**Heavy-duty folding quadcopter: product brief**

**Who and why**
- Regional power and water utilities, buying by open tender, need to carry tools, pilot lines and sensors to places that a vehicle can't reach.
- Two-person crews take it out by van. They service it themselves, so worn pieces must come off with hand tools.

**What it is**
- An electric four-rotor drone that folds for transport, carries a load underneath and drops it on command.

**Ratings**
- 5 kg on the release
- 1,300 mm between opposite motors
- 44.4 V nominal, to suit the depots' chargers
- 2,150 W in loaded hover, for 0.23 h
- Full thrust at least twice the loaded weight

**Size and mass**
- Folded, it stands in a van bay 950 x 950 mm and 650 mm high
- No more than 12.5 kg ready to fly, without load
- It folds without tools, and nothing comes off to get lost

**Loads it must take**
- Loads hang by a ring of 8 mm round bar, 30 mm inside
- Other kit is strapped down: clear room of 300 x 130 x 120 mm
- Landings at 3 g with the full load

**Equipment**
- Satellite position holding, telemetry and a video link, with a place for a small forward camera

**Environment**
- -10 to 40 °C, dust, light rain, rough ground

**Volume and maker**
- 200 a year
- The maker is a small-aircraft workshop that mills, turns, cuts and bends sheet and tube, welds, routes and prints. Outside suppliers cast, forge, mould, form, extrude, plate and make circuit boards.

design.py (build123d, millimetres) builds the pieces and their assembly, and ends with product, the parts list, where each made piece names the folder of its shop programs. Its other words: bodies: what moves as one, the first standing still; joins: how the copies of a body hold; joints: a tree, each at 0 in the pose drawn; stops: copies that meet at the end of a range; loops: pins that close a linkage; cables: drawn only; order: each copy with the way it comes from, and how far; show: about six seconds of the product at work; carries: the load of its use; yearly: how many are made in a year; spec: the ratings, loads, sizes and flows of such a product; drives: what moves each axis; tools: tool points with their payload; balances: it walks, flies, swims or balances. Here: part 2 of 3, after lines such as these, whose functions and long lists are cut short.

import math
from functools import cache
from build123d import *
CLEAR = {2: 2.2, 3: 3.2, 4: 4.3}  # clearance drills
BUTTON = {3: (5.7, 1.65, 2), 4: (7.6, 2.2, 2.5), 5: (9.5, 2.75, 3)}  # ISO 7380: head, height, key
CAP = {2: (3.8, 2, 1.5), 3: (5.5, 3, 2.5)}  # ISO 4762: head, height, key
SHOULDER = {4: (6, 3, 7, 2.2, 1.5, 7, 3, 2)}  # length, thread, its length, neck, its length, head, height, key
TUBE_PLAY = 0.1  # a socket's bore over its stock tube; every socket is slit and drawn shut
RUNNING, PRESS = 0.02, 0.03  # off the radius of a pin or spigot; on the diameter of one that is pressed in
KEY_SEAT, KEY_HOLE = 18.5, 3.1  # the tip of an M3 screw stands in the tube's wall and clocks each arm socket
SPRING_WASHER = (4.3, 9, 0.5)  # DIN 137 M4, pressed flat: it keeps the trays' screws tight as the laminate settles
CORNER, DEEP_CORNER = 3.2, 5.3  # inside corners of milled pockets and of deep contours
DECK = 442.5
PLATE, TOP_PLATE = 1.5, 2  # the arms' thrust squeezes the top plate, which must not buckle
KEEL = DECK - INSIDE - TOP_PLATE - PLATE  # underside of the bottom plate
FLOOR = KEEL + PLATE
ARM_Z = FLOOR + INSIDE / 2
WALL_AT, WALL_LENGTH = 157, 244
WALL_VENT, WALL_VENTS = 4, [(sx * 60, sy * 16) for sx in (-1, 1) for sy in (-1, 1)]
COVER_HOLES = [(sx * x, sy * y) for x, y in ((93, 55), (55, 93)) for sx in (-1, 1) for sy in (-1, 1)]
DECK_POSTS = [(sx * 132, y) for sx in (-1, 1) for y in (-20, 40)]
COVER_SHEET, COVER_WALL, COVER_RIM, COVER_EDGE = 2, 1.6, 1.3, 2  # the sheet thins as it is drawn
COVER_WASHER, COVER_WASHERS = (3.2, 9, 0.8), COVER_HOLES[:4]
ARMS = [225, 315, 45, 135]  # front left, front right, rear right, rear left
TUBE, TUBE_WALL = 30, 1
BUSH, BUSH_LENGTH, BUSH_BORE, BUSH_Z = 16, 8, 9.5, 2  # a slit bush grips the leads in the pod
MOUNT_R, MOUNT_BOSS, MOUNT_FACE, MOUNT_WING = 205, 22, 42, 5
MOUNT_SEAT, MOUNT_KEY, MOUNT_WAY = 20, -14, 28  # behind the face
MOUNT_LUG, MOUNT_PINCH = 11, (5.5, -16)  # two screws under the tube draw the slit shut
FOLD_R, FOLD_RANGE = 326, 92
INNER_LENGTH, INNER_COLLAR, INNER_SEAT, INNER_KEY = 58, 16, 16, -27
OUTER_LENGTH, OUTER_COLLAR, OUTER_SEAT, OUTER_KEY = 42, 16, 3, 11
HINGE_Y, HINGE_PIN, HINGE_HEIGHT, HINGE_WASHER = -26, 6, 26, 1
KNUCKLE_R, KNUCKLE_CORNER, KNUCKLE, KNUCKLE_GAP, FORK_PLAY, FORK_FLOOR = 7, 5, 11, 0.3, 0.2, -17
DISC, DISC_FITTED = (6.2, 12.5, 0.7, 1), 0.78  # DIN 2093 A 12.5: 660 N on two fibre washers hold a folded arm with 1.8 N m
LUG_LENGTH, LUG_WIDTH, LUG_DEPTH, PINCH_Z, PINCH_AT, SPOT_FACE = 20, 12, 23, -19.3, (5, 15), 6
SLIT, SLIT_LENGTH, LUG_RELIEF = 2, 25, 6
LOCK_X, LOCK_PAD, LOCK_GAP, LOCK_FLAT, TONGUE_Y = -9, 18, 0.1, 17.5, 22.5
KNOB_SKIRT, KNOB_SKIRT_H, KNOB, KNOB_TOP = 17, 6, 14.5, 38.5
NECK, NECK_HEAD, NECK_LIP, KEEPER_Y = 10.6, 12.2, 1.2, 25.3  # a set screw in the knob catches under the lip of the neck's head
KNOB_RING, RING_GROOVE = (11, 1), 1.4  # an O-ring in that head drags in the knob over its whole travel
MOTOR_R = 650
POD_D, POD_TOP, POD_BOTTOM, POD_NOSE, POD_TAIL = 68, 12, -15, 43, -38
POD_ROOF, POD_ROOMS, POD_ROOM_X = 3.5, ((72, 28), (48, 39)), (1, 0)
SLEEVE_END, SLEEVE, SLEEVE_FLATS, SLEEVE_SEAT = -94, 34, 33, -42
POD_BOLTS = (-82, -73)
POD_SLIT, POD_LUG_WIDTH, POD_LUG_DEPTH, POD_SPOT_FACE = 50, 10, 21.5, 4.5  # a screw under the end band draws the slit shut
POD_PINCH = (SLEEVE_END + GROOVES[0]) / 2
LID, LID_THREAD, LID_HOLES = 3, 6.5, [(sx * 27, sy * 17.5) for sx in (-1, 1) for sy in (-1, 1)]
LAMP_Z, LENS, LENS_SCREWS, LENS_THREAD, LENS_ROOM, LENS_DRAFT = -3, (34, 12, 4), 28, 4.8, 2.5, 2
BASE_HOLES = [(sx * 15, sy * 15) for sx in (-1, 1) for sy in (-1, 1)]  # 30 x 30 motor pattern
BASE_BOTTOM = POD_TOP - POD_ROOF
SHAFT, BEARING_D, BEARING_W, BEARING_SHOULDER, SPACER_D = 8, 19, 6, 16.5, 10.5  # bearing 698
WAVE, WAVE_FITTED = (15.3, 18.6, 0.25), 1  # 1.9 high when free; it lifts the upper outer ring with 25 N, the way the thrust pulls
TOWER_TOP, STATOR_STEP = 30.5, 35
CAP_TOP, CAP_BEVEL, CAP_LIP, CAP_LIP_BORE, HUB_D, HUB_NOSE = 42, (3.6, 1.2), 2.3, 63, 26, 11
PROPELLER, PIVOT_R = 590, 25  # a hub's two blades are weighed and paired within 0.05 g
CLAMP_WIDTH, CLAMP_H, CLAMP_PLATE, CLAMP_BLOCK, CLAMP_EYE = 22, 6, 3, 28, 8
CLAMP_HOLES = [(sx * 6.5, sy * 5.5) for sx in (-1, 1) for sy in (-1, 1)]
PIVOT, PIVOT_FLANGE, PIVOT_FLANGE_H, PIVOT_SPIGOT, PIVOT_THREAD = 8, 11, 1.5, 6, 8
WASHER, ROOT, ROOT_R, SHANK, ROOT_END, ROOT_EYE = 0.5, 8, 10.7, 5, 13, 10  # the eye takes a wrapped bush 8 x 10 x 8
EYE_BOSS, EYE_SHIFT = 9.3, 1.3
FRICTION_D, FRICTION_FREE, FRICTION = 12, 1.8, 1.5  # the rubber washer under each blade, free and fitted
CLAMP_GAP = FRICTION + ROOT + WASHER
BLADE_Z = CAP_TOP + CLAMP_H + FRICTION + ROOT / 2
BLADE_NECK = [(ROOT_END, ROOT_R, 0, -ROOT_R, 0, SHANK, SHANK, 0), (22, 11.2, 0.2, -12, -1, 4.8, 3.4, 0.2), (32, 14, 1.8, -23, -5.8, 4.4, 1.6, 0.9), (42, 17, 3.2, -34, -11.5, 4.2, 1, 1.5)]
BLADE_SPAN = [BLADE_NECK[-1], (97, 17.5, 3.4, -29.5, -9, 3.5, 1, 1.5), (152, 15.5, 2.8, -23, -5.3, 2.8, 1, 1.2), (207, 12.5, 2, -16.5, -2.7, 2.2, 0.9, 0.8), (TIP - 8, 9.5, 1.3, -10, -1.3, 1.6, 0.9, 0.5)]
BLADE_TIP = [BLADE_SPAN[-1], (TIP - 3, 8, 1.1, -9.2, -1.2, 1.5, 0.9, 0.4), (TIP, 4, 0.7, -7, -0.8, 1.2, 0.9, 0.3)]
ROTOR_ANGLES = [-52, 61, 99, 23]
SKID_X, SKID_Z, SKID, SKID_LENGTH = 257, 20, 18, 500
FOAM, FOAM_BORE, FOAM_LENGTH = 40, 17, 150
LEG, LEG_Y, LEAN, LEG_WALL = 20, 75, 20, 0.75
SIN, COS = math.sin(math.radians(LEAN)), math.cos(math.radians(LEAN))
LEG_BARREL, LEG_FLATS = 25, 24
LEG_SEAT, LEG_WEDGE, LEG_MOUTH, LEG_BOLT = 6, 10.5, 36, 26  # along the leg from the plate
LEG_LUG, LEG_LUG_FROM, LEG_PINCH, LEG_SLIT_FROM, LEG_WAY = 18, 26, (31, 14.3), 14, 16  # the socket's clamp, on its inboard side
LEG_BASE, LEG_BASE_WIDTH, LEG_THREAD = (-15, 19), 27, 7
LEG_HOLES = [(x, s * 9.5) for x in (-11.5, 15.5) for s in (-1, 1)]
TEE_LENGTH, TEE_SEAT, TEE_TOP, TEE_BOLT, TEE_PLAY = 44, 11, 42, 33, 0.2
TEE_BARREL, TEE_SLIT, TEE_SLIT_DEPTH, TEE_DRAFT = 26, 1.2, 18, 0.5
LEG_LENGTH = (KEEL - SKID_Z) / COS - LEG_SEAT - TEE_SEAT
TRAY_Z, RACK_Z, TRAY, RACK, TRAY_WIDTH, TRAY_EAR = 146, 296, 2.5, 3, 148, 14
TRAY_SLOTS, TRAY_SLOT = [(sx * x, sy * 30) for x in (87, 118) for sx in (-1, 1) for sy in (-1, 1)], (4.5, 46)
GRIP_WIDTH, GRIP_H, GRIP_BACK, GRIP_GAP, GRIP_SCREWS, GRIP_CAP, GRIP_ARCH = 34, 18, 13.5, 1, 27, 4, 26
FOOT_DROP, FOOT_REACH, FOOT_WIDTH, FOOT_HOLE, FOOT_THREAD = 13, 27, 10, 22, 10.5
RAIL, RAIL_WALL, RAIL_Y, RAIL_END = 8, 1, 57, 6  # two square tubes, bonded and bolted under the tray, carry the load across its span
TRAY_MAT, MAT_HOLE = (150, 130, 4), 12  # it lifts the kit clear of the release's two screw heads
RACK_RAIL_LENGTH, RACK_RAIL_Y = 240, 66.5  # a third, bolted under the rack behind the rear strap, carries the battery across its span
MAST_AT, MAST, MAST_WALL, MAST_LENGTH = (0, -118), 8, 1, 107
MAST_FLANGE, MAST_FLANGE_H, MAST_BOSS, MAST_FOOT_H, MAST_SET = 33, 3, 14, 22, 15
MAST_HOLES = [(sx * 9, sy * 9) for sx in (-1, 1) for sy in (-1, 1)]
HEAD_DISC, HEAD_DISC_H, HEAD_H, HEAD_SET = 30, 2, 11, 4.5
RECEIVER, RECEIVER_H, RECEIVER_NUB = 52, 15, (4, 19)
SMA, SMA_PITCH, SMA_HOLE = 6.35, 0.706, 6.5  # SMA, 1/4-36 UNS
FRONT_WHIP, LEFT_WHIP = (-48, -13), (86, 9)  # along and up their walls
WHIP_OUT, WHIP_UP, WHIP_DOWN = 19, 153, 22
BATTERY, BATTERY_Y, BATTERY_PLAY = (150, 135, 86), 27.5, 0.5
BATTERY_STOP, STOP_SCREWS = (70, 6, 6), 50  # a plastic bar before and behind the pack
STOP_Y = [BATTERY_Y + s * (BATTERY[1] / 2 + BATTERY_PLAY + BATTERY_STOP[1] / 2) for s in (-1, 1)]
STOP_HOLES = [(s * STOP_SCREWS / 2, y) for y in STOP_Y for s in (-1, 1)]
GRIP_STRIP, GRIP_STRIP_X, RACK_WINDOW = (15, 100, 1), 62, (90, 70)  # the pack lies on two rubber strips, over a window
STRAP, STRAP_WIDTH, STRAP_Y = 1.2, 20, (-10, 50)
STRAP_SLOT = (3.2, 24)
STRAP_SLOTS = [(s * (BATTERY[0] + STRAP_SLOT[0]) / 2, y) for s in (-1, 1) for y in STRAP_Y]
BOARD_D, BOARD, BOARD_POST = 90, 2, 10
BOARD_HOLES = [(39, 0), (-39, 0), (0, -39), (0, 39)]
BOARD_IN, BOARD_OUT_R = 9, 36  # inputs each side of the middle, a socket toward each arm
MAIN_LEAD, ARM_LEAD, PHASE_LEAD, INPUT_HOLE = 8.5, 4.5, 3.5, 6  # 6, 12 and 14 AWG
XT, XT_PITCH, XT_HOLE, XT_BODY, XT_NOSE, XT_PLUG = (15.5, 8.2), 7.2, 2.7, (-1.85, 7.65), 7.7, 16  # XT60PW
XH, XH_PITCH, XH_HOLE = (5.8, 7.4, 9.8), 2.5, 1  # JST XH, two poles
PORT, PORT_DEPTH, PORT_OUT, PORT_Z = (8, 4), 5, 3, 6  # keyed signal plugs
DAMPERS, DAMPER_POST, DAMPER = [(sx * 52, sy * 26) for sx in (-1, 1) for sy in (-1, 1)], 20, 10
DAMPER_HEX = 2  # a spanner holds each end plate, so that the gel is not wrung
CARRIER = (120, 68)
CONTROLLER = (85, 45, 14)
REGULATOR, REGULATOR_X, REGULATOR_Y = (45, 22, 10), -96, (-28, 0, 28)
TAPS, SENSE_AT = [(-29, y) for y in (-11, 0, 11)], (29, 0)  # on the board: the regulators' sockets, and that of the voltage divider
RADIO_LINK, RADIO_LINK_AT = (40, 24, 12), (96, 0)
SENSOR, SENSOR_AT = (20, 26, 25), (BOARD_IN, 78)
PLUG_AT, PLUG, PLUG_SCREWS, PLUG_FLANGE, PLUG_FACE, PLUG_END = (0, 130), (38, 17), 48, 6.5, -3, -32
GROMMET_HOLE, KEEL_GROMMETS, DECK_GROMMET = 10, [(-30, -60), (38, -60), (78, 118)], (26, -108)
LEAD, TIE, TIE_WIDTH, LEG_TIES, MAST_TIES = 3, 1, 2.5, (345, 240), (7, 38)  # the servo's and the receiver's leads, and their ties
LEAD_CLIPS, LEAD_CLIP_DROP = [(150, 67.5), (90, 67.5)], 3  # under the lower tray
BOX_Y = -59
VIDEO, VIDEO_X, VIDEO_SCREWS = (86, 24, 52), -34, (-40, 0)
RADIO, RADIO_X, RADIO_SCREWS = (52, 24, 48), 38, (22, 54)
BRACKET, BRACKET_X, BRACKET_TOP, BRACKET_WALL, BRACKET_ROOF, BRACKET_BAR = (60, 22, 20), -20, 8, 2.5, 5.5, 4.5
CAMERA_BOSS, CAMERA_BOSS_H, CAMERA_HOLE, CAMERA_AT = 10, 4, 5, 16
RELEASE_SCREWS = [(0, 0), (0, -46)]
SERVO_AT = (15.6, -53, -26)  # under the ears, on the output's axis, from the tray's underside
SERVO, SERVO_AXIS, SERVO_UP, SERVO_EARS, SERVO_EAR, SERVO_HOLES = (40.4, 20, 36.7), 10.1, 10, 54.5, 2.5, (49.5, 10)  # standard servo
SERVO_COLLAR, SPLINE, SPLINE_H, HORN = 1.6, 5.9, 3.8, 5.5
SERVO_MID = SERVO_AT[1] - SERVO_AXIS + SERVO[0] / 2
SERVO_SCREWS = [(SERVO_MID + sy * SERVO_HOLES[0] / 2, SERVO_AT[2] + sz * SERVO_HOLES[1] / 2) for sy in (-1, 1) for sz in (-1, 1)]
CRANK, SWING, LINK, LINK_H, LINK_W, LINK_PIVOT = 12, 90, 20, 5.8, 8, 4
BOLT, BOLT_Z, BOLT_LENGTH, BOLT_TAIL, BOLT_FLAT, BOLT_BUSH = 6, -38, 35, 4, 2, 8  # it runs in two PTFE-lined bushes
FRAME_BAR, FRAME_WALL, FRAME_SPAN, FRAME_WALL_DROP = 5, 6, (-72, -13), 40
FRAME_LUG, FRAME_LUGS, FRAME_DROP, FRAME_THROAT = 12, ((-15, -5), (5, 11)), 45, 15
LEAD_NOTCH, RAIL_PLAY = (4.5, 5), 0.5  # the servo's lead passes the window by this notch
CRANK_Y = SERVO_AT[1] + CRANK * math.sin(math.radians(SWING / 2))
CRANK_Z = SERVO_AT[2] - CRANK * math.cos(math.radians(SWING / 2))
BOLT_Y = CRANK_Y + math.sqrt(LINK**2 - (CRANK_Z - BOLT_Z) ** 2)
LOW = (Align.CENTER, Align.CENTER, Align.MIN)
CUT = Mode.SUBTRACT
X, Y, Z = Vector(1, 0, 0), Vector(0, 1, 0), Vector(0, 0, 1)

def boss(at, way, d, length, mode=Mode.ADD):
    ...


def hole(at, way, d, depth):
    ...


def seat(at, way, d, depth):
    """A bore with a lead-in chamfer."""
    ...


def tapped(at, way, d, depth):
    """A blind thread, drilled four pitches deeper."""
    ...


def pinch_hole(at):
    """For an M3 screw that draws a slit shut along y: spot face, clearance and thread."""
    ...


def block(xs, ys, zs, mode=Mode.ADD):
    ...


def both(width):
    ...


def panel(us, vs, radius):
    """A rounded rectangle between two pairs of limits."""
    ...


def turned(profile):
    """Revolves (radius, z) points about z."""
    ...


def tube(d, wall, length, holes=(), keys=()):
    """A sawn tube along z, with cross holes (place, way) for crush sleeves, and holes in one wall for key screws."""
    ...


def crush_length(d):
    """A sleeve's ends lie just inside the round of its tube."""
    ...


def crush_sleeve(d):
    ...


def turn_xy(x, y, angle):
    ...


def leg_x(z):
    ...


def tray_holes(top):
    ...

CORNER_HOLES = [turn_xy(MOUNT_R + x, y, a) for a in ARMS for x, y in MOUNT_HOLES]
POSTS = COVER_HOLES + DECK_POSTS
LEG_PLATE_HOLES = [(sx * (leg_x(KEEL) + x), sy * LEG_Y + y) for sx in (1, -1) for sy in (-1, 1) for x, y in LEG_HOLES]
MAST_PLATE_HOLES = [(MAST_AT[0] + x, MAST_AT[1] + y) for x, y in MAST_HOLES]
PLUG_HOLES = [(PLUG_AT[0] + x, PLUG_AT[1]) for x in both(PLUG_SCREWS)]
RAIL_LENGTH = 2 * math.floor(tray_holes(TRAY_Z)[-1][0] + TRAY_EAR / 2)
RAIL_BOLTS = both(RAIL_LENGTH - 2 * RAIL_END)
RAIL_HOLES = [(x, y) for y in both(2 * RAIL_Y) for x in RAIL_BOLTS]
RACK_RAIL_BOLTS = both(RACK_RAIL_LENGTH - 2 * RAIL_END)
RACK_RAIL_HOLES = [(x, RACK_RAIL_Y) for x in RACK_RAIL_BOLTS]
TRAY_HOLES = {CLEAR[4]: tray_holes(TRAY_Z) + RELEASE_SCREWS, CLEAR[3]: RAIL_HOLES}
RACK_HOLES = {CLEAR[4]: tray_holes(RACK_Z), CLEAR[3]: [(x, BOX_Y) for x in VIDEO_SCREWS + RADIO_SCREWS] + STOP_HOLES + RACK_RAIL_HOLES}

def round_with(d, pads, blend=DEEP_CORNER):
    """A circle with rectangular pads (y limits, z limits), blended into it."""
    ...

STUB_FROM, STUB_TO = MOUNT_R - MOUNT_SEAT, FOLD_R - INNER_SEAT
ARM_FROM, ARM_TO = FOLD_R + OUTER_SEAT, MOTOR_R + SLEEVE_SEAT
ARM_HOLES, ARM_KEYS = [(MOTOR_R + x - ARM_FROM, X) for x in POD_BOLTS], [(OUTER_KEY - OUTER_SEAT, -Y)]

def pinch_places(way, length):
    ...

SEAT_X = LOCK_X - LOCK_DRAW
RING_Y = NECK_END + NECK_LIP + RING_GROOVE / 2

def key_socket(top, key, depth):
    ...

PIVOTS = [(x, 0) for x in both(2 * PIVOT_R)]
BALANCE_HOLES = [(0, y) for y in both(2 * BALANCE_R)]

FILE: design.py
PIVOT_SEAT_R, PIVOT_RUN_R, PIVOT_SPIGOT_R = (PIVOT + PRESS) / 2, PIVOT / 2 - RUNNING, PIVOT_SPIGOT / 2 - RUNNING
PIVOT_STEP = CLAMP_H + CLAMP_GAP
PIVOT_TOP = PIVOT_STEP + CLAMP_PLATE - 0.2  # short of the plate's face, so that the screw clamps the plate on the step
PIVOT_PROFILE = [(0, PIVOT_TOP), (PIVOT_SPIGOT_R - 0.3, PIVOT_TOP), (PIVOT_SPIGOT_R, PIVOT_TOP - 0.3), (PIVOT_SPIGOT_R, PIVOT_STEP), (PIVOT_RUN_R - 0.2, PIVOT_STEP), (PIVOT_RUN_R, PIVOT_STEP - 0.4),
                 (PIVOT_RUN_R, CLAMP_H), (PIVOT_SEAT_R, CLAMP_H - 0.5), (PIVOT_SEAT_R, PIVOT_FLANGE_H), (PIVOT_FLANGE / 2, PIVOT_FLANGE_H), (PIVOT_FLANGE / 2, 0.1), (0, 0.1)]


def make_blade_pin():
    with BuildPart() as pin:
        turned(PIVOT_PROFILE)
        tapped((0, 0, PIVOT_TOP), -Z, 4, PIVOT_THREAD)
    return pin.part


PLATE_WINDOWS, PLATE_WINDOW = [*CLAMP_HOLES, *[(x, 0) for x in both(CLAMP_BLOCK)]], 6  # the hub screws pass through four of them


def make_clamp_plate():
    with BuildPart() as plate:
        with BuildSketch():
            SlotCenterToCenter(2 * PIVOT_R, CLAMP_WIDTH)
            for d, points in ((CLAMP_EYE, [(0, 0)]), (PIVOT_SPIGOT, PIVOTS), (PLATE_WINDOW, PLATE_WINDOWS)):
                with Locations(*points):
                    Circle(d / 2, mode=CUT)
        extrude(amount=CLAMP_PLATE)
    return plate.part


def blade_curve(row, side, hand):
    """Control points of a section's upper (1), lower (-1) or camber (0) line, from the leading edge."""
    x, y0, z0, y1, z1, thick, land, camber = row
    rise = [side * land / 2 + side * (thick - land) / 2 * t + camber * c for t, c in ((0, 0), (1.5, 0.7), (1.1, 1.7), (0, 0))]
    return [Vector(x, hand * (y0 + (y1 - y0) * u), z0 + (z1 - z0) * u + h) for u, h in zip((0, 0.1, 0.45, 1), rise)]


def blade_section(row, hand):
    upper, lower = blade_curve(row, 1, hand), blade_curve(row, -1, hand)
    return Face(Wire([Edge.make_bezier(*upper), Edge.make_line(upper[-1], lower[-1]), Edge.make_bezier(*reversed(lower)), Edge.make_line(lower[0], upper[0])]))


def blade(hand):
    with BuildPart() as part:
        with BuildSketch():
            Circle(ROOT_R)
            Rectangle(ROOT_END, 2 * ROOT_R, align=(Align.MIN, Align.CENTER))
        extrude(amount=SHANK / 2, both=True)
        for s in (-1, 1):  # the eye is thickened on both faces, toward the side that the pin bears on
            with Locations(Plane((-EYE_SHIFT, 0, s * SHANK / 2), z_dir=Z * s)):
                Cone(EYE_BOSS, EYE_BOSS - 0.5, (ROOT - SHANK) / 2, align=LOW)
        hole((0, 0, -ROOT / 2), Z, ROOT_EYE, ROOT)
        for rows in (BLADE_NECK, BLADE_SPAN, BLADE_TIP):
            loft([blade_section(row, hand) for row in rows])
    return part.part


def make_anticlockwise_blade():
    return blade(1)


def make_clockwise_blade():
    return blade(-1)


# ======== Landing gear and trays

DOWN_LEG, INBOARD = Vector(SIN, 0, -COS), Vector(-COS, 0, -SIN)
LEG_PINCH_AT = DOWN_LEG * LEG_PINCH[0] + INBOARD * LEG_PINCH[1]
LEG_RELIEF = LEG_BARREL / 2 + 0.5
LEG_TUBE_HOLES = [(TEE_BOLT - TEE_SEAT, X), (LEG_LENGTH + LEG_SEAT - LEG_BOLT, Y)]
SKID_HOLES = [(SKID_LENGTH / 2 + y, X) for y in both(2 * LEG_Y)]


def make_leg_socket():
    with BuildPart() as socket:
        with BuildSketch(Plane.XZ):
            Polygon(*[(x, 0) for x in LEG_BASE], *[(x, (x * SIN - LEG_WEDGE) / COS) for x in reversed(LEG_BASE)], align=None)
        extrude(amount=LEG_BASE_WIDTH / 2, both=True)
        with BuildSketch(Plane(DOWN_LEG * LEG_WEDGE, x_dir=Y, z_dir=DOWN_LEG)):
            add(round_with(LEG_BARREL, [(both(LUG_WIDTH), (-LEG_LUG, 0))]))
            Rectangle(LEG_FLATS, 2 * LEG_BARREL, mode=Mode.INTERSECT)
        extrude(amount=LEG_MOUTH - LEG_WEDGE)
        with BuildSketch(Plane(INBOARD * LEG_RELIEF, x_dir=DOWN_LEG, z_dir=INBOARD)):  # relief behind the lug
            with Locations((LEG_WEDGE, 0)):
                Rectangle(LEG_LUG_FROM - LEG_WEDGE, LEG_BARREL, align=(Align.MIN, Align.CENTER))
        extrude(amount=LEG_LUG, mode=CUT)
        with BuildSketch(Plane((0, 0, 0), x_dir=DOWN_LEG, z_dir=INBOARD)):
            with Locations((LEG_MOUTH, 0)):
                SlotOverall(2 * (LEG_MOUTH - LEG_SLIT_FROM), SLIT)
        extrude(amount=LEG_LUG, mode=CUT)
        pinch_hole(LEG_PINCH_AT)
        seat(DOWN_LEG * LEG_MOUTH, -DOWN_LEG, LEG + TUBE_PLAY, LEG_MOUTH - LEG_SEAT)
        hole(DOWN_LEG * LEG_SEAT, -DOWN_LEG, LEG_WAY, 2 * LEG_SEAT)
        hole(DOWN_LEG * LEG_BOLT - Y * LEG_BARREL, Y, CLEAR[3], 2 * LEG_BARREL)
        for x, y in LEG_HOLES:
            tapped((x, y, 0), -Z, 3, LEG_THREAD)
    return socket.part


def make_leg():
    return tube(LEG, LEG_WALL, LEG_LENGTH, LEG_TUBE_HOLES)


def make_skid():
    return tube(SKID, LEG_WALL, SKID_LENGTH, SKID_HOLES)


def make_leg_crush_sleeve():
    return crush_sleeve(LEG)


def make_skid_crush_sleeve():
    return crush_sleeve(SKID)


def make_skid_sleeve():
    return tube(FOAM, (FOAM - FOAM_BORE) / 2, FOAM_LENGTH)


def drafted(at, way, d, length):
    """A moulded bore that opens toward its mouth."""
    with Locations(Plane(at, z_dir=way)):
        Cone(d / 2, d / 2 + length * math.tan(math.radians(TEE_DRAFT)), length, align=LOW, mode=CUT)


def make_skid_tee():
    with BuildPart() as tee:
        boss((0, -TEE_LENGTH / 2, 0), Y, TEE_BARREL, TEE_LENGTH)
        boss((0, 0, 0), Z, LEG_BARREL, TEE_TOP)
        block(both(LEG_FLATS), both(TEE_LENGTH), both(2 * TEE_TOP), Mode.INTERSECT)  # flats for heads and nuts
        for s in (-1, 1):
            drafted((0, 0, 0), Y * s, SKID + TEE_PLAY, TEE_LENGTH / 2)
        seat((0, 0, TEE_TOP), -Z, LEG + TUBE_PLAY, TEE_TOP - TEE_SEAT)  # bored after moulding
        block(both(TEE_SLIT), both(TEE_LENGTH), (-TEE_BARREL, 0), CUT)  # slits, which the bolts draw shut
        block(both(TEE_SLIT), both(TEE_LENGTH), (TEE_TOP - TEE_SLIT_DEPTH, TEE_TOP), CUT)
        for z in (0, TEE_BOLT):
            hole((-LEG_BARREL, 0, z), X, CLEAR[3], 2 * LEG_BARREL)
    return tee.part


def level(x, z):
    """A point given level and plumb from a clamp's centre, in the clamp's own x (square to the leg) and z (along it)."""
    return turn_xy(x, z, -LEAN)


FOOT_AT, FOOT_WAY = level(-FOOT_HOLE, -FOOT_DROP), Vector(SIN, 0, COS)


def make_tray_clamp():
    top = -GRIP_BACK * SIN + GRIP_H / 2 * COS
    heel = (-GRIP_BACK, (GRIP_BACK * SIN - FOOT_DROP) / COS)
    with BuildPart() as clamp:
        block((-GRIP_BACK, -GRIP_GAP / 2), both(GRIP_WIDTH), both(GRIP_H))
        with BuildSketch(Plane.XZ):
            Polygon((-GRIP_BACK, GRIP_H / 2), level(-FOOT_REACH, top), level(-FOOT_REACH, -FOOT_DROP), heel, align=None)
        extrude(amount=FOOT_WIDTH / 2, both=True)
        hole((0, 0, -GRIP_H), Z, LEG, 2 * GRIP_H)
        for y in both(GRIP_SCREWS):
            hole((0, y, 0), -X, 3, GRIP_BACK)
        tapped((FOOT_AT[0], 0, FOOT_AT[1]), FOOT_WAY, 4, FOOT_THREAD)
    return clamp.part


def make_clamp_cap():
    with BuildPart() as cap:
        with BuildSketch() as section:
            Circle(GRIP_ARCH / 2)
            Rectangle(2 * GRIP_CAP + GRIP_GAP, GRIP_WIDTH)
            fillet([v for v in section.vertices() if abs(math.hypot(v.X, v.Y) - GRIP_ARCH / 2) < 0.01 and abs(v.Y) > 1], CORNER)
            split(bisect_by=Plane.YZ.offset(GRIP_GAP / 2))
            Circle(LEG / 2, mode=CUT)
        extrude(amount=GRIP_H / 2, both=True)
        for y in both(GRIP_SCREWS):
            hole((0, y, 0), X, CLEAR[3], GRIP_ARCH)
            hole((GRIP_GAP / 2 + GRIP_CAP, y, 0), X, SPOT_FACE, GRIP_ARCH)
    return cap.part


def tray(top, thickness, holes, for_battery=False):
    half = tray_holes(top)[-1][0] + TRAY_EAR / 2
    with BuildPart() as part:
        with BuildSketch() as outline:
            Rectangle(2 * half, TRAY_WIDTH)
            with Locations(*tray_holes(top)):
                Rectangle(TRAY_EAR, TRAY_EAR)
            if for_battery:  # a tongue for the rear stop
                Rectangle(BATTERY_STOP[0] + 2 * CORNER, STOP_Y[1] + BATTERY_STOP[1] - 1, align=(Align.CENTER, Align.MIN))
            fillet(outline.vertices(), CORNER)
            with Locations(*TRAY_SLOTS):
                SlotOverall(TRAY_SLOT[1], TRAY_SLOT[0], rotation=90, mode=CUT)
            if for_battery:
                with Locations(*STRAP_SLOTS):
                    SlotOverall(STRAP_SLOT[1], STRAP_SLOT[0], rotation=90, mode=CUT)
                with Locations((0, BATTERY_Y)):
                    RectangleRounded(*RACK_WINDOW, 12, mode=CUT)
            for d, points in holes.items():
                with Locations(*points):
                    Circle(d / 2, mode=CUT)
        extrude(amount=thickness)
    return part.part


def make_lower_tray():
    return tray(TRAY_Z, TRAY, TRAY_HOLES)


def make_upper_rack():
    return tray(RACK_Z, RACK, RACK_HOLES, True)


def make_tray_mat():
    with BuildPart() as mat:
        extrude(panel(both(TRAY_MAT[0]), both(TRAY_MAT[1]), CORNER), TRAY_MAT[2])
        for x, y in RELEASE_SCREWS:
            hole((x, y, 0), Z, MAT_HOLE, TRAY_MAT[2])
    return mat.part


def square_rail(length, bolts):
    with BuildPart() as rail:
        with BuildSketch(Plane.YZ):
            Rectangle(RAIL, RAIL)
            Rectangle(RAIL - 2 * RAIL_WALL, RAIL - 2 * RAIL_WALL, mode=CUT)
        extrude(amount=length / 2, both=True)
        for x in bolts:
            hole((x, 0, -RAIL), Z, CLEAR[3], 2 * RAIL)
    return rail.part


def make_tray_rail():
    return square_rail(RAIL_LENGTH, RAIL_BOLTS)


def make_rack_rail():
    return square_rail(RACK_RAIL_LENGTH, RACK_RAIL_BOLTS)


def make_battery_stop():
    with BuildPart() as bar:
        Box(*BATTERY_STOP, align=LOW)
        for x in both(STOP_SCREWS):
            hole((x, 0, 0), Z, 3, BATTERY_STOP[2])
    return bar.part


def make_camera_bracket():
    """Origin: under the rack's front edge."""
    (wide, deep, high), t, top = BRACKET, BRACKET_WALL, BRACKET_TOP
    back, reach, ceiling, inside = -0.3, BOX_Y + TRAY_WIDTH / 2, top - BRACKET_ROOF, both(wide - 2 * t)
    with BuildPart() as bracket:
        extrude(Plane.XZ.offset(-back) * panel(both(wide), (top - high, top), 2), deep + back)
        block(inside, (-deep, back), (top - high + BRACKET_BAR, ceiling), CUT)
        block(inside, (BRACKET_BAR - deep, back), (top - high, ceiling), CUT)
        block(inside, (-t, back), (-t, ceiling))
        block(inside, (-t, reach + 6), (-t, 0))  # the tongue under the rack
        boss((0, -CAMERA_AT, ceiling), -Z, CAMERA_BOSS, CAMERA_BOSS_H)
        hole((0, -CAMERA_AT, ceiling), -Z, CAMERA_HOLE, CAMERA_BOSS_H)
        for x in VIDEO_SCREWS:
            hole((x - BRACKET_X, reach, 0), -Z, CLEAR[3], t)
    return bracket.part


# ======== Mast and controller plate

MAST_BORE = MAST + 0.1
FOOT_PROFILE = [(0, 0), (MAST_FLANGE / 2, 0), (MAST_FLANGE / 2, MAST_FLANGE_H), (MAST_BOSS / 2, MAST_FLANGE_H), (MAST_BOSS / 2, MAST_FOOT_H - 1), (MAST_BOSS / 2 - 1, MAST_FOOT_H), (0, MAST_FOOT_H)]
HEAD_PROFILE = [(0, 0), (MAST_BOSS / 2 - 1, 0), (MAST_BOSS / 2, 1), (MAST_BOSS / 2, HEAD_H - HEAD_DISC_H), (HEAD_DISC / 2, HEAD_H - HEAD_DISC_H), (HEAD_DISC / 2, HEAD_H), (0, HEAD_H)]


def make_mast_foot():
    with BuildPart() as foot:
        turned(FOOT_PROFILE)
        hole((0, 0, MAST_FLANGE_H), Z, MAST_BORE, MAST_FOOT_H)
        hole((0, 0, MAST_SET), Y, 3, MAST_BOSS)
        for x, y in MAST_HOLES:
            hole((x, y, 0), Z, CLEAR[3], MAST_FLANGE_H)
    return foot.part


def make_mast():
    return tube(MAST, MAST_WALL, MAST_LENGTH)


def make_mast_head():
    with BuildPart() as head:
        turned(HEAD_PROFILE)
        hole((0, 0, 0), Z, MAST_BORE, HEAD_H - HEAD_DISC_H)
        hole((0, 0, HEAD_SET), Y, 3, MAST_BOSS)
    return head.part


def make_controller_plate():
    with BuildPart() as plate:
        with BuildSketch():
            RectangleRounded(*CARRIER, 8)
            with Locations(*DAMPERS):
                Circle(CLEAR[4] / 2, mode=CUT)
        extrude(amount=PLATE)
    return plate.part


INPUT_PADS = [(s * BOARD_IN, 0) for s in (1, -1)]
OUTPUT_PADS = [turn_xy(BOARD_OUT_R, y, angle) for angle in ARMS for y in both(XT_PITCH)]
SMALL_PADS = [(x, y + dy) for x, y in (*TAPS, SENSE_AT) for dy in both(XH_PITCH)]


def make_power_board():
    with BuildPart() as board:
        with BuildSketch():
            Circle(BOARD_D / 2)
            for d, points in ((CLEAR[3], BOARD_HOLES), (INPUT_HOLE, INPUT_PADS), (XT_HOLE, OUTPUT_PADS), (XH_HOLE, SMALL_PADS)):
                with Locations(*points):
                    Circle(d / 2, mode=CUT)
        extrude(amount=BOARD)
    return board.part


# ======== Release


RAIL_STEP = (RAIL / 2 + RAIL_PLAY - RAIL_Y, -RAIL - RAIL_PLAY)  # the tray's front rail passes over the servo


def make_release_frame():
    x0, x1 = SERVO_AT[0], SERVO_AT[0] + FRAME_WALL
    (front, gap_from), (gap_to, rear) = FRAME_LUGS
    with BuildPart() as frame:
        block((-FRAME_LUG / 2, x1), (FRAME_SPAN[0], rear), (-FRAME_BAR, 0))
        block((x0, x1), FRAME_SPAN, (-FRAME_WALL_DROP, 0))
        block(both(FRAME_LUG), (front, rear), (-FRAME_DROP, 0))
        block(both(FRAME_LUG), (gap_from, gap_to), (-FRAME_DROP, -FRAME_THROAT), CUT)
        block((-FRAME_LUG / 2, x1), (FRAME_SPAN[0], RAIL_STEP[0]), (RAIL_STEP[1], 0), CUT)
        window = panel([SERVO_MID + y for y in both(SERVO[0] + 0.6)], [SERVO_AT[2] + z for z in both(SERVO[1] + 0.6)], 1.6)
        extrude(Plane.YZ.offset(x0) * window, FRAME_WALL, mode=CUT)
        notch = panel((SERVO_MID, SERVO_MID + SERVO[0] / 2 + LEAD_NOTCH[0]), [SERVO_AT[2] + z for z in both(LEAD_NOTCH[1])], 1.6)
        extrude(Plane.YZ.offset(x0) * notch, FRAME_WALL, mode=CUT)
        hole((0, rear, BOLT_Z), -Y, BOLT_BUSH, rear - front)
        for y, z in SERVO_SCREWS:
            hole((x0, y, z), X, 3, FRAME_WALL)
        for x, y in RELEASE_SCREWS:
            hole((x, y, 0), -Z, 4, FRAME_THROAT)
    return frame.part


BOLT_R = BOLT / 2 - RUNNING
BOLT_PROFILE = [(0, -BOLT_TAIL), (BOLT_R - 0.3, -BOLT_TAIL), (BOLT_R, 0.3 - BOLT_TAIL), (BOLT_R, BOLT_LENGTH - 1), (BOLT_R - 1, BOLT_LENGTH), (0, BOLT_LENGTH)]


def make_release_pin():
    with BuildPart() as pin:
        turned(BOLT_PROFILE)
        block((-BOLT, -BOLT_FLAT), both(BOLT), (-BOLT_TAIL, BOLT_TAIL + 1), CUT)
        hole((-BOLT, 0, 0), X, 3, 2 * BOLT)
    return pin.part


LINK_HOLE = LINK_PIVOT + 0.1

def make_release_link():
    with BuildPart() as link:
        with BuildSketch():
            SlotCenterToCenter(LINK, LINK_W)
            with Locations(*[(x, 0) for x in both(LINK)]):
                Circle(LINK_HOLE / 2, mode=CUT)
        extrude(amount=LINK_H)
    return link.part


# ======== Bought parts


def shank(d, length):
    return [(0, -length), (0.38 * d, -length), (d / 2, 0.12 * d - length), (d / 2, 0)]


@cache
def button_screw(d, length):
    head, high, key = BUTTON[d]
    with BuildPart() as screw:
        with BuildSketch(Plane.XZ):
            with BuildLine():
                Polyline((0.65 * key, high), (0, high), *shank(d, length), (head / 2, 0), (head / 2, 0.15 * high))
                RadiusArc((head / 2, 0.15 * high), (0.65 * key, high), -0.6 * head)
            make_face()
        revolve()
        key_socket(high, key, 0.6 * high)
    return screw.part


@cache
def cap_screw(d, length):
    head, high, key = CAP[d]
    with BuildPart() as screw:
        turned([*shank(d, length), (head / 2, 0), (head / 2, 0.9 * high), (head / 2 - 0.1 * high, high), (0, high)])
        key_socket(high, key, 0.55 * high)
    return screw.part


def set_screw(d, length):
    with BuildPart() as screw:
        turned([*shank(d, length), (0, 0)])
        key_socket(0, d / 2, d / 2)
    return screw.part


@cache
def shoulder_screw(d):
    length, thread, tail, neck, neck_length, head, high, key = SHOULDER[d]
    with BuildPart() as screw:
        turned([*shank(thread, tail)[:3], (thread / 2, -neck_length), (neck / 2, -neck_length), (neck / 2, 0), (d / 2, 0), (d / 2, length), (head / 2, length),
                (head / 2, length + high - 0.3), (head / 2 - 0.3, length + high), (0, length + high)])
        key_socket(length + high, key, high / 2)
    return screw.part


@cache
def nut(d, flats, high, insert=0):
    with BuildPart() as part:
        with BuildSketch():
            RegularPolygon(flats / 2, 6, major_radius=False)
        extrude(amount=high)
        if insert:
            boss((0, 0, high), Z, flats - 0.4, insert)
        hole((0, 0, 0), Z, d, high + insert)
    return part.part


@cache
def ring(bore, d, high):
    return tube(d, (d - bore) / 2, high)


def make_disc_spring():
    bore, d, thick, free = DISC
    with BuildPart() as spring:
        turned([(d / 2, 0), (d / 2, thick), (bore / 2, free), (bore / 2, free - thick)])
    return spring.part


def make_wave_washer():
    bore, d, thick = WAVE
    rise, angles = (WAVE_FITTED - thick) / 2, range(0, 360, 10)
    rims = [Edge.make_spline([(*turn_xy(size / 2, 0, a), rise + rise * math.cos(math.radians(3 * a))) for a in angles], periodic=True) for size in (bore, d)]
    with BuildPart() as washer:
        extrude(Face.make_surface_from_curves(*rims), thick, dir=Z)
    return washer.part


def make_lock_ring():
    with BuildPart() as o_ring:
        Torus(sum(KNOB_RING) / 2, KNOB_RING[1] / 2)
    return o_ring.part


def cable_tie(d):
    """Closed round a tube and the lead that lies on its +x side."""
    apart, c = (d + LEAD) / 2, (d - LEAD) / (d + LEAD)
    with BuildPart() as tie:
        with BuildSketch():
            for grow, mode in ((TIE, Mode.ADD), (0, CUT)):
                big, small = d / 2 + grow, LEAD / 2 + grow
                (a, b), (e, f) = ([(x + r * c, s * r * math.sqrt(1 - c**2)) for s in (1, -1)] for x, r in ((0, big), (apart, small)))
                with BuildLine():
                    Line(a, e)
                    ThreePointArc(e, (apart + small, 0), f)
                    Line(f, b)
                    ThreePointArc(b, (-big, 0), a)
                make_face(mode=mode)
        extrude(amount=TIE_WIDTH / 2, both=True)
        block((apart + LEAD / 2 + TIE / 2, apart + LEAD / 2 + 3.5), both(4.5), both(4.5))
    return tie.part


def make_lead_clip():
    with BuildPart() as clip:
        extrude(panel(both(12), both(12), 1), 1.2)
        block(both(6), both(6), (0, 2 * LEAD_CLIP_DROP))
        hole((-6, 0, LEAD_CLIP_DROP), X, LEAD + 0.2, 12)
    return clip.part


def make_grommet(groove=PLATE):
    r, lip = GROMMET_HOLE / 2, 1.5
    with BuildPart() as grommet:
        turned([(r - lip, -lip), (r + 2, -lip), (r + 2, 0), (r, 0), (r, groove), (r + 2, groove), (r + 2, groove + lip), (r - lip, groove + lip)])
    return grommet.part


def make_cable_bush():
    with BuildPart() as bush:
        turned([(BUSH_BORE / 2, -BUSH_LENGTH), (BUSH / 2 + 0.2, -BUSH_LENGTH), (BUSH / 2 + 0.2, 0), (BUSH / 2 + 0.8, 0), (BUSH / 2 + 0.8, 1.5), (BUSH_BORE / 2, 1.5)])
    return bush.part


def port_outline(grip=0):
    with BuildSketch(mode=Mode.PRIVATE) as outline:
        Rectangle(PORT[0] + grip, PORT[1] + grip)
        chamfer(outline.vertices().group_by(Axis.Y)[-1], 1)
    return outline.sketch


def case(size, radius=2, panels=(), threads=(), ports=()):
    """A cased unit that stands on z = 0. panels: recesses (x limits, z limits) in its front; threads: M3 underneath; ports: places of its sockets."""
    with BuildPart() as unit:
        extrude(panel(both(size[0]), both(size[1]), radius), size[2])
        chamfer(unit.edges().group_by(Axis.Z)[-1], min(1, radius / 2))
        for xs, zs in panels:
            block(xs, (-size[1], 1.5 - size[1] / 2), zs, CUT)
        for x in threads:
            hole((x, 0, 0), Z, 3, 6.5)
        for place in ports:
            extrude(place * port_outline(), -PORT_DEPTH, mode=CUT)
    return unit.part


def make_signal_plug():
    with BuildPart() as plug:
        extrude(Plane.XY.offset(-PORT_DEPTH) * port_outline(2 * PRESS), PORT_DEPTH + PORT_OUT)
    return plug.part


def xt_outline(x, shrink=0):
    """Across an XT60 that lies on z = 0; the bevelled side keys it."""
    with BuildSketch(mode=Mode.PRIVATE) as outline:
        with Locations((0, XT[1] / 2)):
            Rectangle(XT[0] - 2 * shrink, XT[1] - 2 * shrink)
        chamfer(outline.vertices().group_by(Axis.X)[0], 2.5 - shrink / 2)
    return Plane.YZ.offset(x) * outline.sketch


def make_arm_socket():
    with BuildPart() as socket:
        extrude(xt_outline(XT_BODY[0]), XT_BODY[1] - XT_BODY[0])
        extrude(xt_outline(XT_BODY[1], 0.9), XT_NOSE)
        for y in both(XT_PITCH):
            boss((0, y, 0), -Z, XT_HOLE - 0.1, BOARD + 1)
    return socket.part


def make_arm_plug():
    with BuildPart() as plug:
        extrude(xt_outline(XT_BODY[1]), XT_PLUG)
        extrude(xt_outline(XT_BODY[1], 0.9), XT_NOSE, mode=CUT)
    return plug.part


def make_board_plug():
    """Header and plug, mated."""
    with BuildPart() as plug:
        Box(*XH[:2], XH[2] - 3, align=LOW)
        Box(XH[0] - 1.6, XH[1], XH[2], align=LOW)
        for y in both(XH_PITCH):
            boss((0, y, 0), -Z, XH_HOLE - 0.1, BOARD + 1)
    return plug.part


def make_grip_strip():
    with BuildPart() as strip:
        Box(*GRIP_STRIP, align=LOW)
    return strip.part


def make_battery():
    with BuildPart() as pack:
        Box(*BATTERY, align=LOW)
        fillet(pack.edges().filter_by(Axis.Y).group_by(Axis.Z)[-1], 5)
    return pack.part


def make_strap():
    with BuildPart() as strap:
        with BuildSketch(Plane.XZ):
            for grow, mode in ((STRAP, Mode.ADD), (0, CUT)):
                with BuildSketch(mode=mode) as side:
                    with Locations((0, (BATTERY[2] + GRIP_STRIP[2] - RACK) / 2)):
                        Rectangle(BATTERY[0] + 2 * grow, BATTERY[2] + GRIP_STRIP[2] + RACK + 2 * grow)
                    fillet(side.vertices().group_by(Axis.Y)[-1], 5 + grow)
        extrude(amount=STRAP_WIDTH / 2, both=True)
    return strap.part


def make_current_sensor():
    with BuildPart() as sensor:
        extrude(panel(both(SENSOR[0]), both(SENSOR[1]), 2), SENSOR[2])
        hole((0, -SENSOR[1], BOARD_POST + BOARD + MAIN_LEAD / 2), Y, MAIN_LEAD + 1.5, 2 * SENSOR[1])
    return sensor.part


def plug_face(grow):
    return Plane.XY.offset(PLUG_FACE) * panel(both(PLUG[0] + 2 * grow), both(PLUG[1] + 2 * grow), 3 + grow)


def make_power_socket():
    with BuildPart() as socket:
        extrude(panel(both(PLUG_SCREWS + 9), both(PLUG[1] + 4), 3), PLUG_FLANGE)
        extrude(plug_face(0), 25)
        extrude(plug_face(-1.5), 12, mode=CUT)
        for x in both(PLUG_SCREWS):
            hole((x, 0, 0), Z, 3, PLUG_FLANGE)
    return socket.part


def make_power_plug():
    with BuildPart() as plug:
        extrude(plug_face(1.5), PLUG_END - PLUG_FACE)
        extrude(plug_face(-1.5), 12)
    return plug.part


def make_satellite_receiver():
    r = RECEIVER / 2
    with BuildPart() as puck:
        with BuildSketch(Plane.XZ):
            with BuildLine():
                Polyline((0, RECEIVER_H), (0, 0), (r - 6, 0))
                ThreePointArc((r - 6, 0), (r, 5), (r - 4, 10))
                RadiusArc((r - 4, 10), (0, RECEIVER_H), -52)
            make_face()
        revolve()
        boss((*RECEIVER_NUB, RECEIVER_H / 2), Z, 5, RECEIVER_H / 2 - 1)
    return puck.part


def make_antenna_socket():
    """Origin: on the wall's inner face."""
    with BuildPart() as socket:
        with BuildSketch():
            RegularPolygon(4, 6, major_radius=False)
        extrude(amount=-2)
        boss((0, 0, 0), Z, SMA, 10)
        boss((0, 0, 0), -Z, 4, 9)
    return socket.part


def make_whip():
    """Origin: on the socket's nut; it stands along y."""
    out = WHIP_OUT - PLATE / 2 - 2
    with BuildPart() as whip:
        with BuildSketch(Plane.XY.offset(out)):
            with BuildLine():
                Polyline((0, WHIP_UP), (0, -WHIP_DOWN), (4.5, -WHIP_DOWN), (5.8, 2 - WHIP_DOWN), (5.8, 72), (2.8, 104), (2.5, WHIP_UP - 2.5))
                RadiusArc((2.5, WHIP_UP - 2.5), (0, WHIP_UP), -2.5)
            make_face()
        revolve(axis=Axis((0, 0, out), Y))
        boss((0, 0, 0), Z, 10, out)
        hole((0, 0, 0), Z, SMA, 7)
    return whip.part


def make_servo_case():
    length, width, high = SERVO
    mid = SERVO_AXIS - length / 2
    with BuildPart() as servo:
        extrude(Plane.XY.offset(SERVO_UP) * panel((SERVO_AXIS - length, SERVO_AXIS), both(width), 1), -high)
        extrude(Pos(mid, 0) * panel(both(SERVO_EARS), both(width), 1.6), SERVO_EAR)
        for x in both(SERVO_HOLES[0]):
            for y in both(SERVO_HOLES[1]):
                hole((mid + x, y, 0), Z, 4.4, SERVO_EAR)
        boss((0, 0, SERVO_UP), Z, 13, SERVO_COLLAR)
        boss((-8, 0, SERVO_UP), Z, 10, SERVO_COLLAR)
        hole((0, 0, SERVO_UP + SERVO_COLLAR), -Z, SPLINE + 0.2, 2)
    return servo.part


HORN_TOP = SERVO_UP + SERVO_COLLAR + 0.5 + HORN


def make_servo_output():
    """The 25-tooth spline with its metal horn and screw."""
    with BuildPart() as horn:
        boss((0, 0, SERVO_UP + SERVO_COLLAR - 2), Z, SPLINE, SPLINE_H + 2)
        with BuildSketch(Plane.XY.offset(HORN_TOP)):
            SlotCenterPoint((CRANK / 2, 0), (CRANK, 0), 7)
            Circle(5)
        extrude(amount=-HORN)
        boss((0, 0, HORN_TOP), Z, 5.4, 1.5)
        hole((CRANK, 0, HORN_TOP), -Z, 3, HORN)
    return horn.part


# ======== Places of the copies


def facing(at, way=Z, x=None):
    """A place whose z points along way."""
    return Plane(at, x_dir=x, z_dir=way).location


def on(frames, *places):
    return [frame * place for frame in frames for place in places]


def heads(points, z, way=Z):
    return [facing((x, y, z), way) for x, y in points]


ARM = [Rot(0, 0, a) * Pos(0, 0, ARM_Z) for a in ARMS]
MOUNT, FOLD, POD = (on(ARM, Pos(r, 0, 0)) for r in (MOUNT_R, FOLD_R, MOTOR_R))
ROTOR = [pod * Rot(0, 0, angle - a) for pod, angle, a in zip(POD, ROTOR_ANGLES, ARMS)]
BLADES = [on([rotor], *[Rot(0, 0, a) * Pos(PIVOT_R, 0, BLADE_Z) for a in (0, 180)]) for rotor in ROTOR]
HINGE = on(FOLD, Pos(0, HINGE_Y, 0))
KNOBS = on(FOLD, facing((LOCK_X, 0, 0), Y, -Z))
LAMP = on(POD, facing((POD_NOSE, 0, LAMP_Z), X, Y))
WALL = [Rot(0, 0, a) * facing((0, PLATE / 2 - WALL_AT, ARM_Z), -Y, X) for a in (0, -90, 90, 180)]
WHIPS = [WALL[0] * Pos(*FRONT_WHIP), WALL[1] * Pos(*LEFT_WHIP)]
SIDES = [Rot(0, 0, 0), Rot(0, 0, 180)]


def on_legs(z, lean=LEAN):
    return on(SIDES, *[Pos(leg_x(z), y, z) * Rot(0, -lean, 0) for y in both(2 * LEG_Y)])


TEES, LEG_TOPS = on_legs(SKID_Z), on_legs(KEEL, 0)
SKIDS = on(SIDES, Pos(SKID_X, 0, SKID_Z) * Rot(0, -LEAN, 0) * facing((0, -SKID_LENGTH / 2, 0), Y, X))
GRIPS = on_legs(RACK_Z + FOOT_DROP) + on_legs(TRAY_Z + FOOT_DROP)
TRAY_SEATS = heads(tray_holes(RACK_Z), RACK_Z - RACK, -Z) + heads(tray_holes(TRAY_Z), TRAY_Z - TRAY, -Z)
RELEASE_SEATS = heads(RELEASE_SCREWS, TRAY_Z)
MAST_FOOT = Pos(*MAST_AT, DECK)
MAST_HEAD = MAST_FOOT * Pos(0, 0, MAST_FLANGE_H + MAST_LENGTH + HEAD_DISC_H - HEAD_H)
CARRIER_Z = FLOOR + DAMPER_POST + DAMPER
RELEASE = Pos(0, 0, TRAY_Z - TRAY)
SERVO_PLACE = RELEASE * facing(SERVO_AT, -X, -Y)
CRANK_PIN, BOLT_PIN = Vector(-BOLT_FLAT, CRANK_Y, CRANK_Z), Vector(-BOLT_FLAT, BOLT_Y, BOLT_Z)
BEARINGS = on(POD, Pos(0, 0, BASE_BOTTOM), Pos(0, 0, TOWER_TOP - BEARING_W))
CLAMP_TOP = CAP_TOP + CLAMP_H + CLAMP_GAP
STUBS, ARM_TUBES = (on(ARM, facing((x, 0, 0), X, Y)) for x in (STUB_FROM, ARM_FROM))
LEGS = on(TEES, Pos(0, 0, TEE_SEAT))
PACK_Z = RACK_Z + GRIP_STRIP[2]
ARM_SOCKETS = [Rot(0, 0, a) * Pos(BOARD_OUT_R, 0, FLOOR + BOARD_POST + BOARD) for a in ARMS]
CONTROLLER_AT, VIDEO_AT, RADIO_AT = Pos(0, 0, CARRIER_Z + PLATE), Pos(VIDEO_X, BOX_Y, RACK_Z), Pos(RADIO_X, BOX_Y, RACK_Z)
# The flight controller's sockets: the way that each faces, and its place along that side
SOCKETS = {"motor 1": (-Y, -30), "motor 2": (-Y, 30), "motor 3": (Y, 30), "motor 4": (Y, -30), "supply": (-X, 0), "servo": (-X, 12), "receiver": (X, 0),
           "current": (Y, 9), "voltage": (X, 12), "satellite": (-Y, 6), "radio": (-Y, 18)}
CONTROLLER_PORTS = {name: facing((way.X * CONTROLLER[0] / 2 + abs(way.Y) * along, way.Y * CONTROLLER[1] / 2 + abs(way.X) * along, PORT_Z), way, Z.cross(way)) for name, (way, along) in SOCKETS.items()}
SIGNAL_PORTS = [port for name, port in CONTROLLER_PORTS.items() if name != "supply"]
VIDEO_PORT, RADIO_PORT = Pos(-4, 0, VIDEO[2]), Pos(0, 0, RADIO[2])


def through(tubes, d, holes):
    """Crush sleeves in the cross holes of tubes."""
    return on(tubes, *[facing(Z * z - way * crush_length(d) / 2, way) for z, way in holes])


def cross_bolts(s):
    """Heads (1) or nuts (-1) of the bolts through the arms' tubes."""
    return on(POD, *[facing((x, s * SLEEVE_FLATS / 2, 0), Y * s, Z) for x in POD_BOLTS])


def leg_bolts(s):
    return on(LEG_TOPS, facing(DOWN_LEG * LEG_BOLT + Y * (s * LEG_FLATS / 2), Y * s)) + on(TEES, *[facing((s * LEG_FLATS / 2, 0, z), X * s) for z in (TEE_BOLT, 0)])


AT = {
    "Bottom plate": [Pos(0, 0, KEEL)],
    "Top plate": [Pos(0, 0, DECK - TOP_PLATE)],
    "Front wall": WALL[:1],
    "Left wall": WALL[1:2],
    "Side wall": WALL[2:],
    "Vent baffle": on(WALL, *[Pos(x, 0, 0) for x, y in WALL_VENTS if y > 0]),
    "Post": heads(POSTS, FLOOR),
    "Cover": [Pos(0, 0, DECK)],
    "Red corner mount": MOUNT[:2],
    "Black corner mount": MOUNT[2:],
    "Stub tube": STUBS,
    "Red inner socket": FOLD[:2],
    "Black inner socket": FOLD[2:],
    "Red outer socket": FOLD[:2],
    "Black outer socket": FOLD[2:],
    "Red lock knob": KNOBS[:2],
    "Black lock knob": KNOBS[2:],
    "Lock bolt": KNOBS,
    "Lock seat": on(FOLD, facing((SEAT_X, 0, 0), Y)),
    "Lock ring": on(KNOBS, Pos(0, 0, RING_Y)),
    "Keeper screw": on(KNOBS, facing((KNOB_SKIRT / 2, 0, KEEPER_Y), X)),
    "Hinge pin": HINGE,
    "Hinge spring": on(HINGE, facing((0, 0, -HINGE_HEIGHT / 2), -Z)),
    "Hinge nut": on(HINGE, facing((0, 0, -HINGE_HEIGHT / 2 - DISC_FITTED), -Z)),
    "Hinge washer": on(HINGE, Pos(0, 0, -KNUCKLE / 2 - HINGE_WASHER), Pos(0, 0, KNUCKLE / 2)),
    "Arm tube": ARM_TUBES,
    "Arm crush sleeve": through(ARM_TUBES, TUBE, ARM_HOLES),
    "Cable bush": on(POD, facing((SLEEVE_SEAT, 0, BUSH_Z), -X)),
    "Pod housing": POD,
    "Pod lid": on(POD, Pos(0, 0, POD_BOTTOM)),
    "Speed controller": on(POD, Pos(POD_ROOM_X[0] + 1, 0, POD_BOTTOM)),
    "Lamp board": LAMP,
    "Lens": LAMP,
    "Motor base": POD,
    "Stator core": POD,
    "Stator winding": POD,
    "Bearing outer ring": BEARINGS,
    "Bearing inner ring": BEARINGS,
    "Bearing spacer": on(POD, Pos(0, 0, BASE_BOTTOM + BEARING_W)),
    "Bearing spring": on(POD, Pos(0, 0, TOWER_TOP - BEARING_W - WAVE_FITTED)),
    "Motor shaft": ROTOR,
    "Magnet ring": ROTOR,
    "Rotor cap": ROTOR,
    "Shaft washer": on(POD, facing((0, 0, BASE_BOTTOM), -Z)),
    "Shaft screw": on(POD, facing((0, 0, BASE_BOTTOM - 1), -Z)),
    "Balance screw": on(ROTOR, *heads(BALANCE_HOLES, CAP_TOP)),
    "Blade clamp": on(ROTOR, Pos(0, 0, CAP_TOP)),
    "Clamp plate": on(ROTOR, Pos(0, 0, CLAMP_TOP)),
    "Anticlockwise blade": BLADES[0] + BLADES[2],
    "Clockwise blade": BLADES[1] + BLADES[3],
    "Friction washer": on(sum(BLADES, []), Pos(0, 0, -(ROOT + FRICTION + FRICTION_FREE) / 2)),
    "Blade washer": on(sum(BLADES, []), Pos(0, 0, ROOT / 2)),
    "Blade bush": on(sum(BLADES, []), Pos(0, 0, -ROOT / 2)),
    "Blade pin": on(ROTOR, *heads(PIVOTS, CAP_TOP)),
    "Plate washer": on(ROTOR, *heads(PIVOTS, CLAMP_TOP + CLAMP_PLATE)),
    "Blade screw": on(ROTOR, *heads(PIVOTS, CLAMP_TOP + CLAMP_PLATE + 0.8)),
    "Hub screw": on(ROTOR, *heads(CLAMP_HOLES, CAP_TOP + CLAMP_H)),
    "Motor screw": on(POD, *heads(BASE_HOLES, BASE_BOTTOM, -Z)),
    "Lid screw": on(POD, *heads(LID_HOLES, POD_BOTTOM - LID, -Z)),
    "Lens screw": on(LAMP, *[Pos(x, 0, LENS[2]) for x in both(LENS_SCREWS)]),
    "Inner pinch screw": on(FOLD, *[facing((x, LUG_WIDTH / 2, PINCH_Z), Y) for x in pinch_places(-1, INNER_LENGTH)]),
    "Outer pinch screw": on(FOLD, *[facing((x, LUG_WIDTH / 2, PINCH_Z), Y) for x in pinch_places(1, OUTER_LENGTH)]),
    "Mount pinch screw": on(MOUNT, *[facing((x, LUG_WIDTH / 2, PINCH_Z), Y) for x in MOUNT_PINCH]),
    "Mount key screw": on(MOUNT, Pos(MOUNT_KEY, 0, KEY_SEAT)),
    "Inner key screw": on(FOLD, facing((INNER_KEY, 0, -KEY_SEAT), -Z)),
    "Outer key screw": on(FOLD, facing((OUTER_KEY, 0, -KEY_SEAT), -Z)),
    "Pod pinch screw": on(POD, facing((POD_PINCH, POD_LUG_WIDTH / 2, PINCH_Z), Y)),
    "Arm bolt": cross_bolts(1),
    "Arm nut": cross_bolts(-1),
    "Deck screw": heads(CORNER_HOLES + DECK_POSTS, DECK),
    "Keel screw": heads(CORNER_HOLES + POSTS, KEEL, -Z),
    "Cover washer": heads(COVER_WASHERS, DECK + COVER_RIM),
    "Cover screw": [Pos(*p, DECK + COVER_RIM + COVER_WASHER[2] * (p in COVER_WASHERS)) for p in COVER_HOLES],
    "Leg socket": LEG_TOPS,
    "Leg socket screw": heads(LEG_PLATE_HOLES, FLOOR),
    "Leg pinch screw": on(LEG_TOPS, facing(LEG_PINCH_AT + Y * LUG_WIDTH / 2, Y)),
    "Leg": LEGS,
    "Leg crush sleeve": through(LEGS, LEG, LEG_TUBE_HOLES),
    "Skid tee": TEES,
    "Skid": SKIDS,
    "Skid crush sleeve": through(SKIDS, SKID, SKID_HOLES),
    "Skid sleeve": on(SKIDS, Pos(0, 0, 0), Pos(0, 0, SKID_LENGTH - FOAM_LENGTH)),
    "Leg bolt": leg_bolts(1),
    "Leg nut": leg_bolts(-1),
    "Tray clamp": GRIPS,
    "Clamp cap": GRIPS,
    "Clamp screw": on(GRIPS, *[facing((GRIP_GAP / 2 + GRIP_CAP, y, 0), X) for y in both(GRIP_SCREWS)]),
    "Upper rack": [Pos(0, 0, RACK_Z - RACK)],
    "Lower tray": [RELEASE],
    "Tray mat": [Pos(0, 0, TRAY_Z)],
    "Tray rail": [RELEASE * Pos(0, y, -RAIL / 2) for y in both(2 * RAIL_Y)],
    "Rack rail": [Pos(0, RACK_RAIL_Y, RACK_Z - RACK - RAIL / 2)],
    "Rail bolt": heads(RAIL_HOLES, TRAY_Z) + heads(RACK_RAIL_HOLES, RACK_Z),
    "Rail nut": heads(RAIL_HOLES, TRAY_Z - TRAY - RAIL, -Z) + heads(RACK_RAIL_HOLES, RACK_Z - RACK - RAIL, -Z),
    "Spring washer": TRAY_SEATS + RELEASE_SEATS,
    "Tray screw": on(TRAY_SEATS, Pos(0, 0, SPRING_WASHER[2])),
    "Camera bracket": [Pos(BRACKET_X, -TRAY_WIDTH / 2, RACK_Z - RACK)],
    "Video transmitter": [VIDEO_AT],
    "Data radio": [RADIO_AT],
    "Bracket screw": heads([(x, BOX_Y) for x in VIDEO_SCREWS], RACK_Z - RACK - BRACKET_WALL, -Z),
    "Radio screw": heads([(x, BOX_Y) for x in RADIO_SCREWS], RACK_Z - RACK, -Z),
    "Battery stop": [Pos(0, y, RACK_Z) for y in STOP_Y],
    "Stop screw": heads(STOP_HOLES, RACK_Z - RACK, -Z),
    "Grip strip": [Pos(x, BATTERY_Y - 8, RACK_Z) for x in both(2 * GRIP_STRIP_X)],
    "Battery": [Pos(0, BATTERY_Y, PACK_Z)],
    "Battery strap": [Pos(0, y, RACK_Z) for y in STRAP_Y],
    "Power socket": [Pos(*PLUG_AT, FLOOR)],
    "Power plug": [Pos(*PLUG_AT, FLOOR)],
    "Socket screw": heads(PLUG_HOLES, KEEL, -Z),
    "Current sensor": [Pos(*SENSOR_AT, FLOOR)],
    "Power board": [Pos(0, 0, FLOOR + BOARD_POST)],
    "Arm socket": ARM_SOCKETS,
    "Arm plug": ARM_SOCKETS,
    "Board plug": heads([*TAPS, SENSE_AT], FLOOR + BOARD_POST + BOARD),
    "Board spacer": heads(BOARD_HOLES, FLOOR),
    "Board screw": heads(BOARD_HOLES, KEEL, -Z) + heads(BOARD_HOLES, FLOOR + BOARD_POST + BOARD),
    "Avionics regulator": [Pos(REGULATOR_X, REGULATOR_Y[1], FLOOR)],
    "Radio regulator": [Pos(REGULATOR_X, REGULATOR_Y[0], FLOOR)],
    "Servo regulator": [Pos(REGULATOR_X, REGULATOR_Y[2], FLOOR)],
    "Control receiver": [Pos(*RADIO_LINK_AT, FLOOR)],
    "Damper post": heads(DAMPERS, FLOOR),
    "Damper screw": heads(DAMPERS, KEEL, -Z),
    "Damper lower plate": heads(DAMPERS, FLOOR + DAMPER_POST),
    "Damper rubber": heads(DAMPERS, FLOOR + DAMPER_POST + DAMPER_HEX),
    "Damper upper plate": heads(DAMPERS, CARRIER_Z, -Z),
    "Controller plate": [Pos(0, 0, CARRIER_Z)],
    "Damper nut": heads(DAMPERS, CARRIER_Z + PLATE),
    "Flight controller": [CONTROLLER_AT],
    "Supply plug": [CONTROLLER_AT * CONTROLLER_PORTS["supply"]],
    "Signal plug": [*on([CONTROLLER_AT], *SIGNAL_PORTS), VIDEO_AT * VIDEO_PORT, RADIO_AT * RADIO_PORT],
    "Grommet": heads(KEEL_GROMMETS, KEEL),
    "Deck grommet": heads([DECK_GROMMET], DECK - TOP_PLATE),
    "Mast foot": [MAST_FOOT],
    "Mast": [MAST_FOOT * Pos(0, 0, MAST_FLANGE_H)],
    "Mast head": [MAST_HEAD],
    "Satellite receiver": [MAST_HEAD * Pos(0, 0, HEAD_H)],
    "Mast screw": heads(MAST_PLATE_HOLES, DECK + MAST_FLANGE_H),
    "Mast nut": heads(MAST_PLATE_HOLES, DECK - TOP_PLATE, -Z),
    "Mast set screw": [MAST_FOOT * facing((0, MAST_BOSS / 2, MAST_SET), Y), MAST_HEAD * facing((0, MAST_BOSS / 2, HEAD_SET), Y)],
    "Mast tie": [MAST_HEAD * Pos(0, 0, -drop) for drop in MAST_TIES],
    "Leg tie": [on_legs(z)[1] * Rot(0, 0, 90) for z in LEG_TIES],
    "Lead clip": [facing((x, y, TRAY_Z - TRAY), -Z, X) for x, y in LEAD_CLIPS],
    "Antenna socket": WHIPS,
    "Antenna nut": on(WHIPS, Pos(0, 0, PLATE)),
    "Whip antenna": on(WHIPS, Pos(0, 0, PLATE + 2)),
    "Release frame": [RELEASE],
    "Front release bush": [RELEASE * facing((0, FRAME_LUGS[0][0], BOLT_Z), Y)],
    "Rear release bush": [RELEASE * facing((0, FRAME_LUGS[1][0], BOLT_Z), Y)],
    "Release screw": on(RELEASE_SEATS, Pos(0, 0, SPRING_WASHER[2])),
    "Servo case": [SERVO_PLACE],
    "Servo output": [RELEASE * facing(SERVO_AT, -X, (0, CRANK_Y - SERVO_AT[1], CRANK_Z - SERVO_AT[2]))],
    "Servo screw": [RELEASE * facing((SERVO_AT[0] - SERVO_EAR, y, z), -X) for y, z in SERVO_SCREWS],
    "Release link": [RELEASE * facing((CRANK_PIN + BOLT_PIN) / 2 - X * 0.1, -X, BOLT_PIN - CRANK_PIN)],
    "Release pin": [RELEASE * facing((0, BOLT_Y, BOLT_Z), Y, X)],
    "Link screw": [RELEASE * facing(p, -X) for p in (CRANK_PIN, BOLT_PIN)],
}


def damper_plate():
    with BuildPart() as plate:
        turned([*shank(4, 10), (0, 0)])
        with BuildSketch():
            RegularPolygon(DAMPER / 2, 6, major_radius=False)
        extrude(amount=DAMPER_HEX)
    return plate.part


def damper_rubber():
    with BuildPart() as rubber:
        Cylinder(DAMPER / 2, DAMPER - 2 * DAMPER_HEX, align=LOW)
    return rubber.part


def placed(name, piece):
    return [place * piece for place in AT[name]]
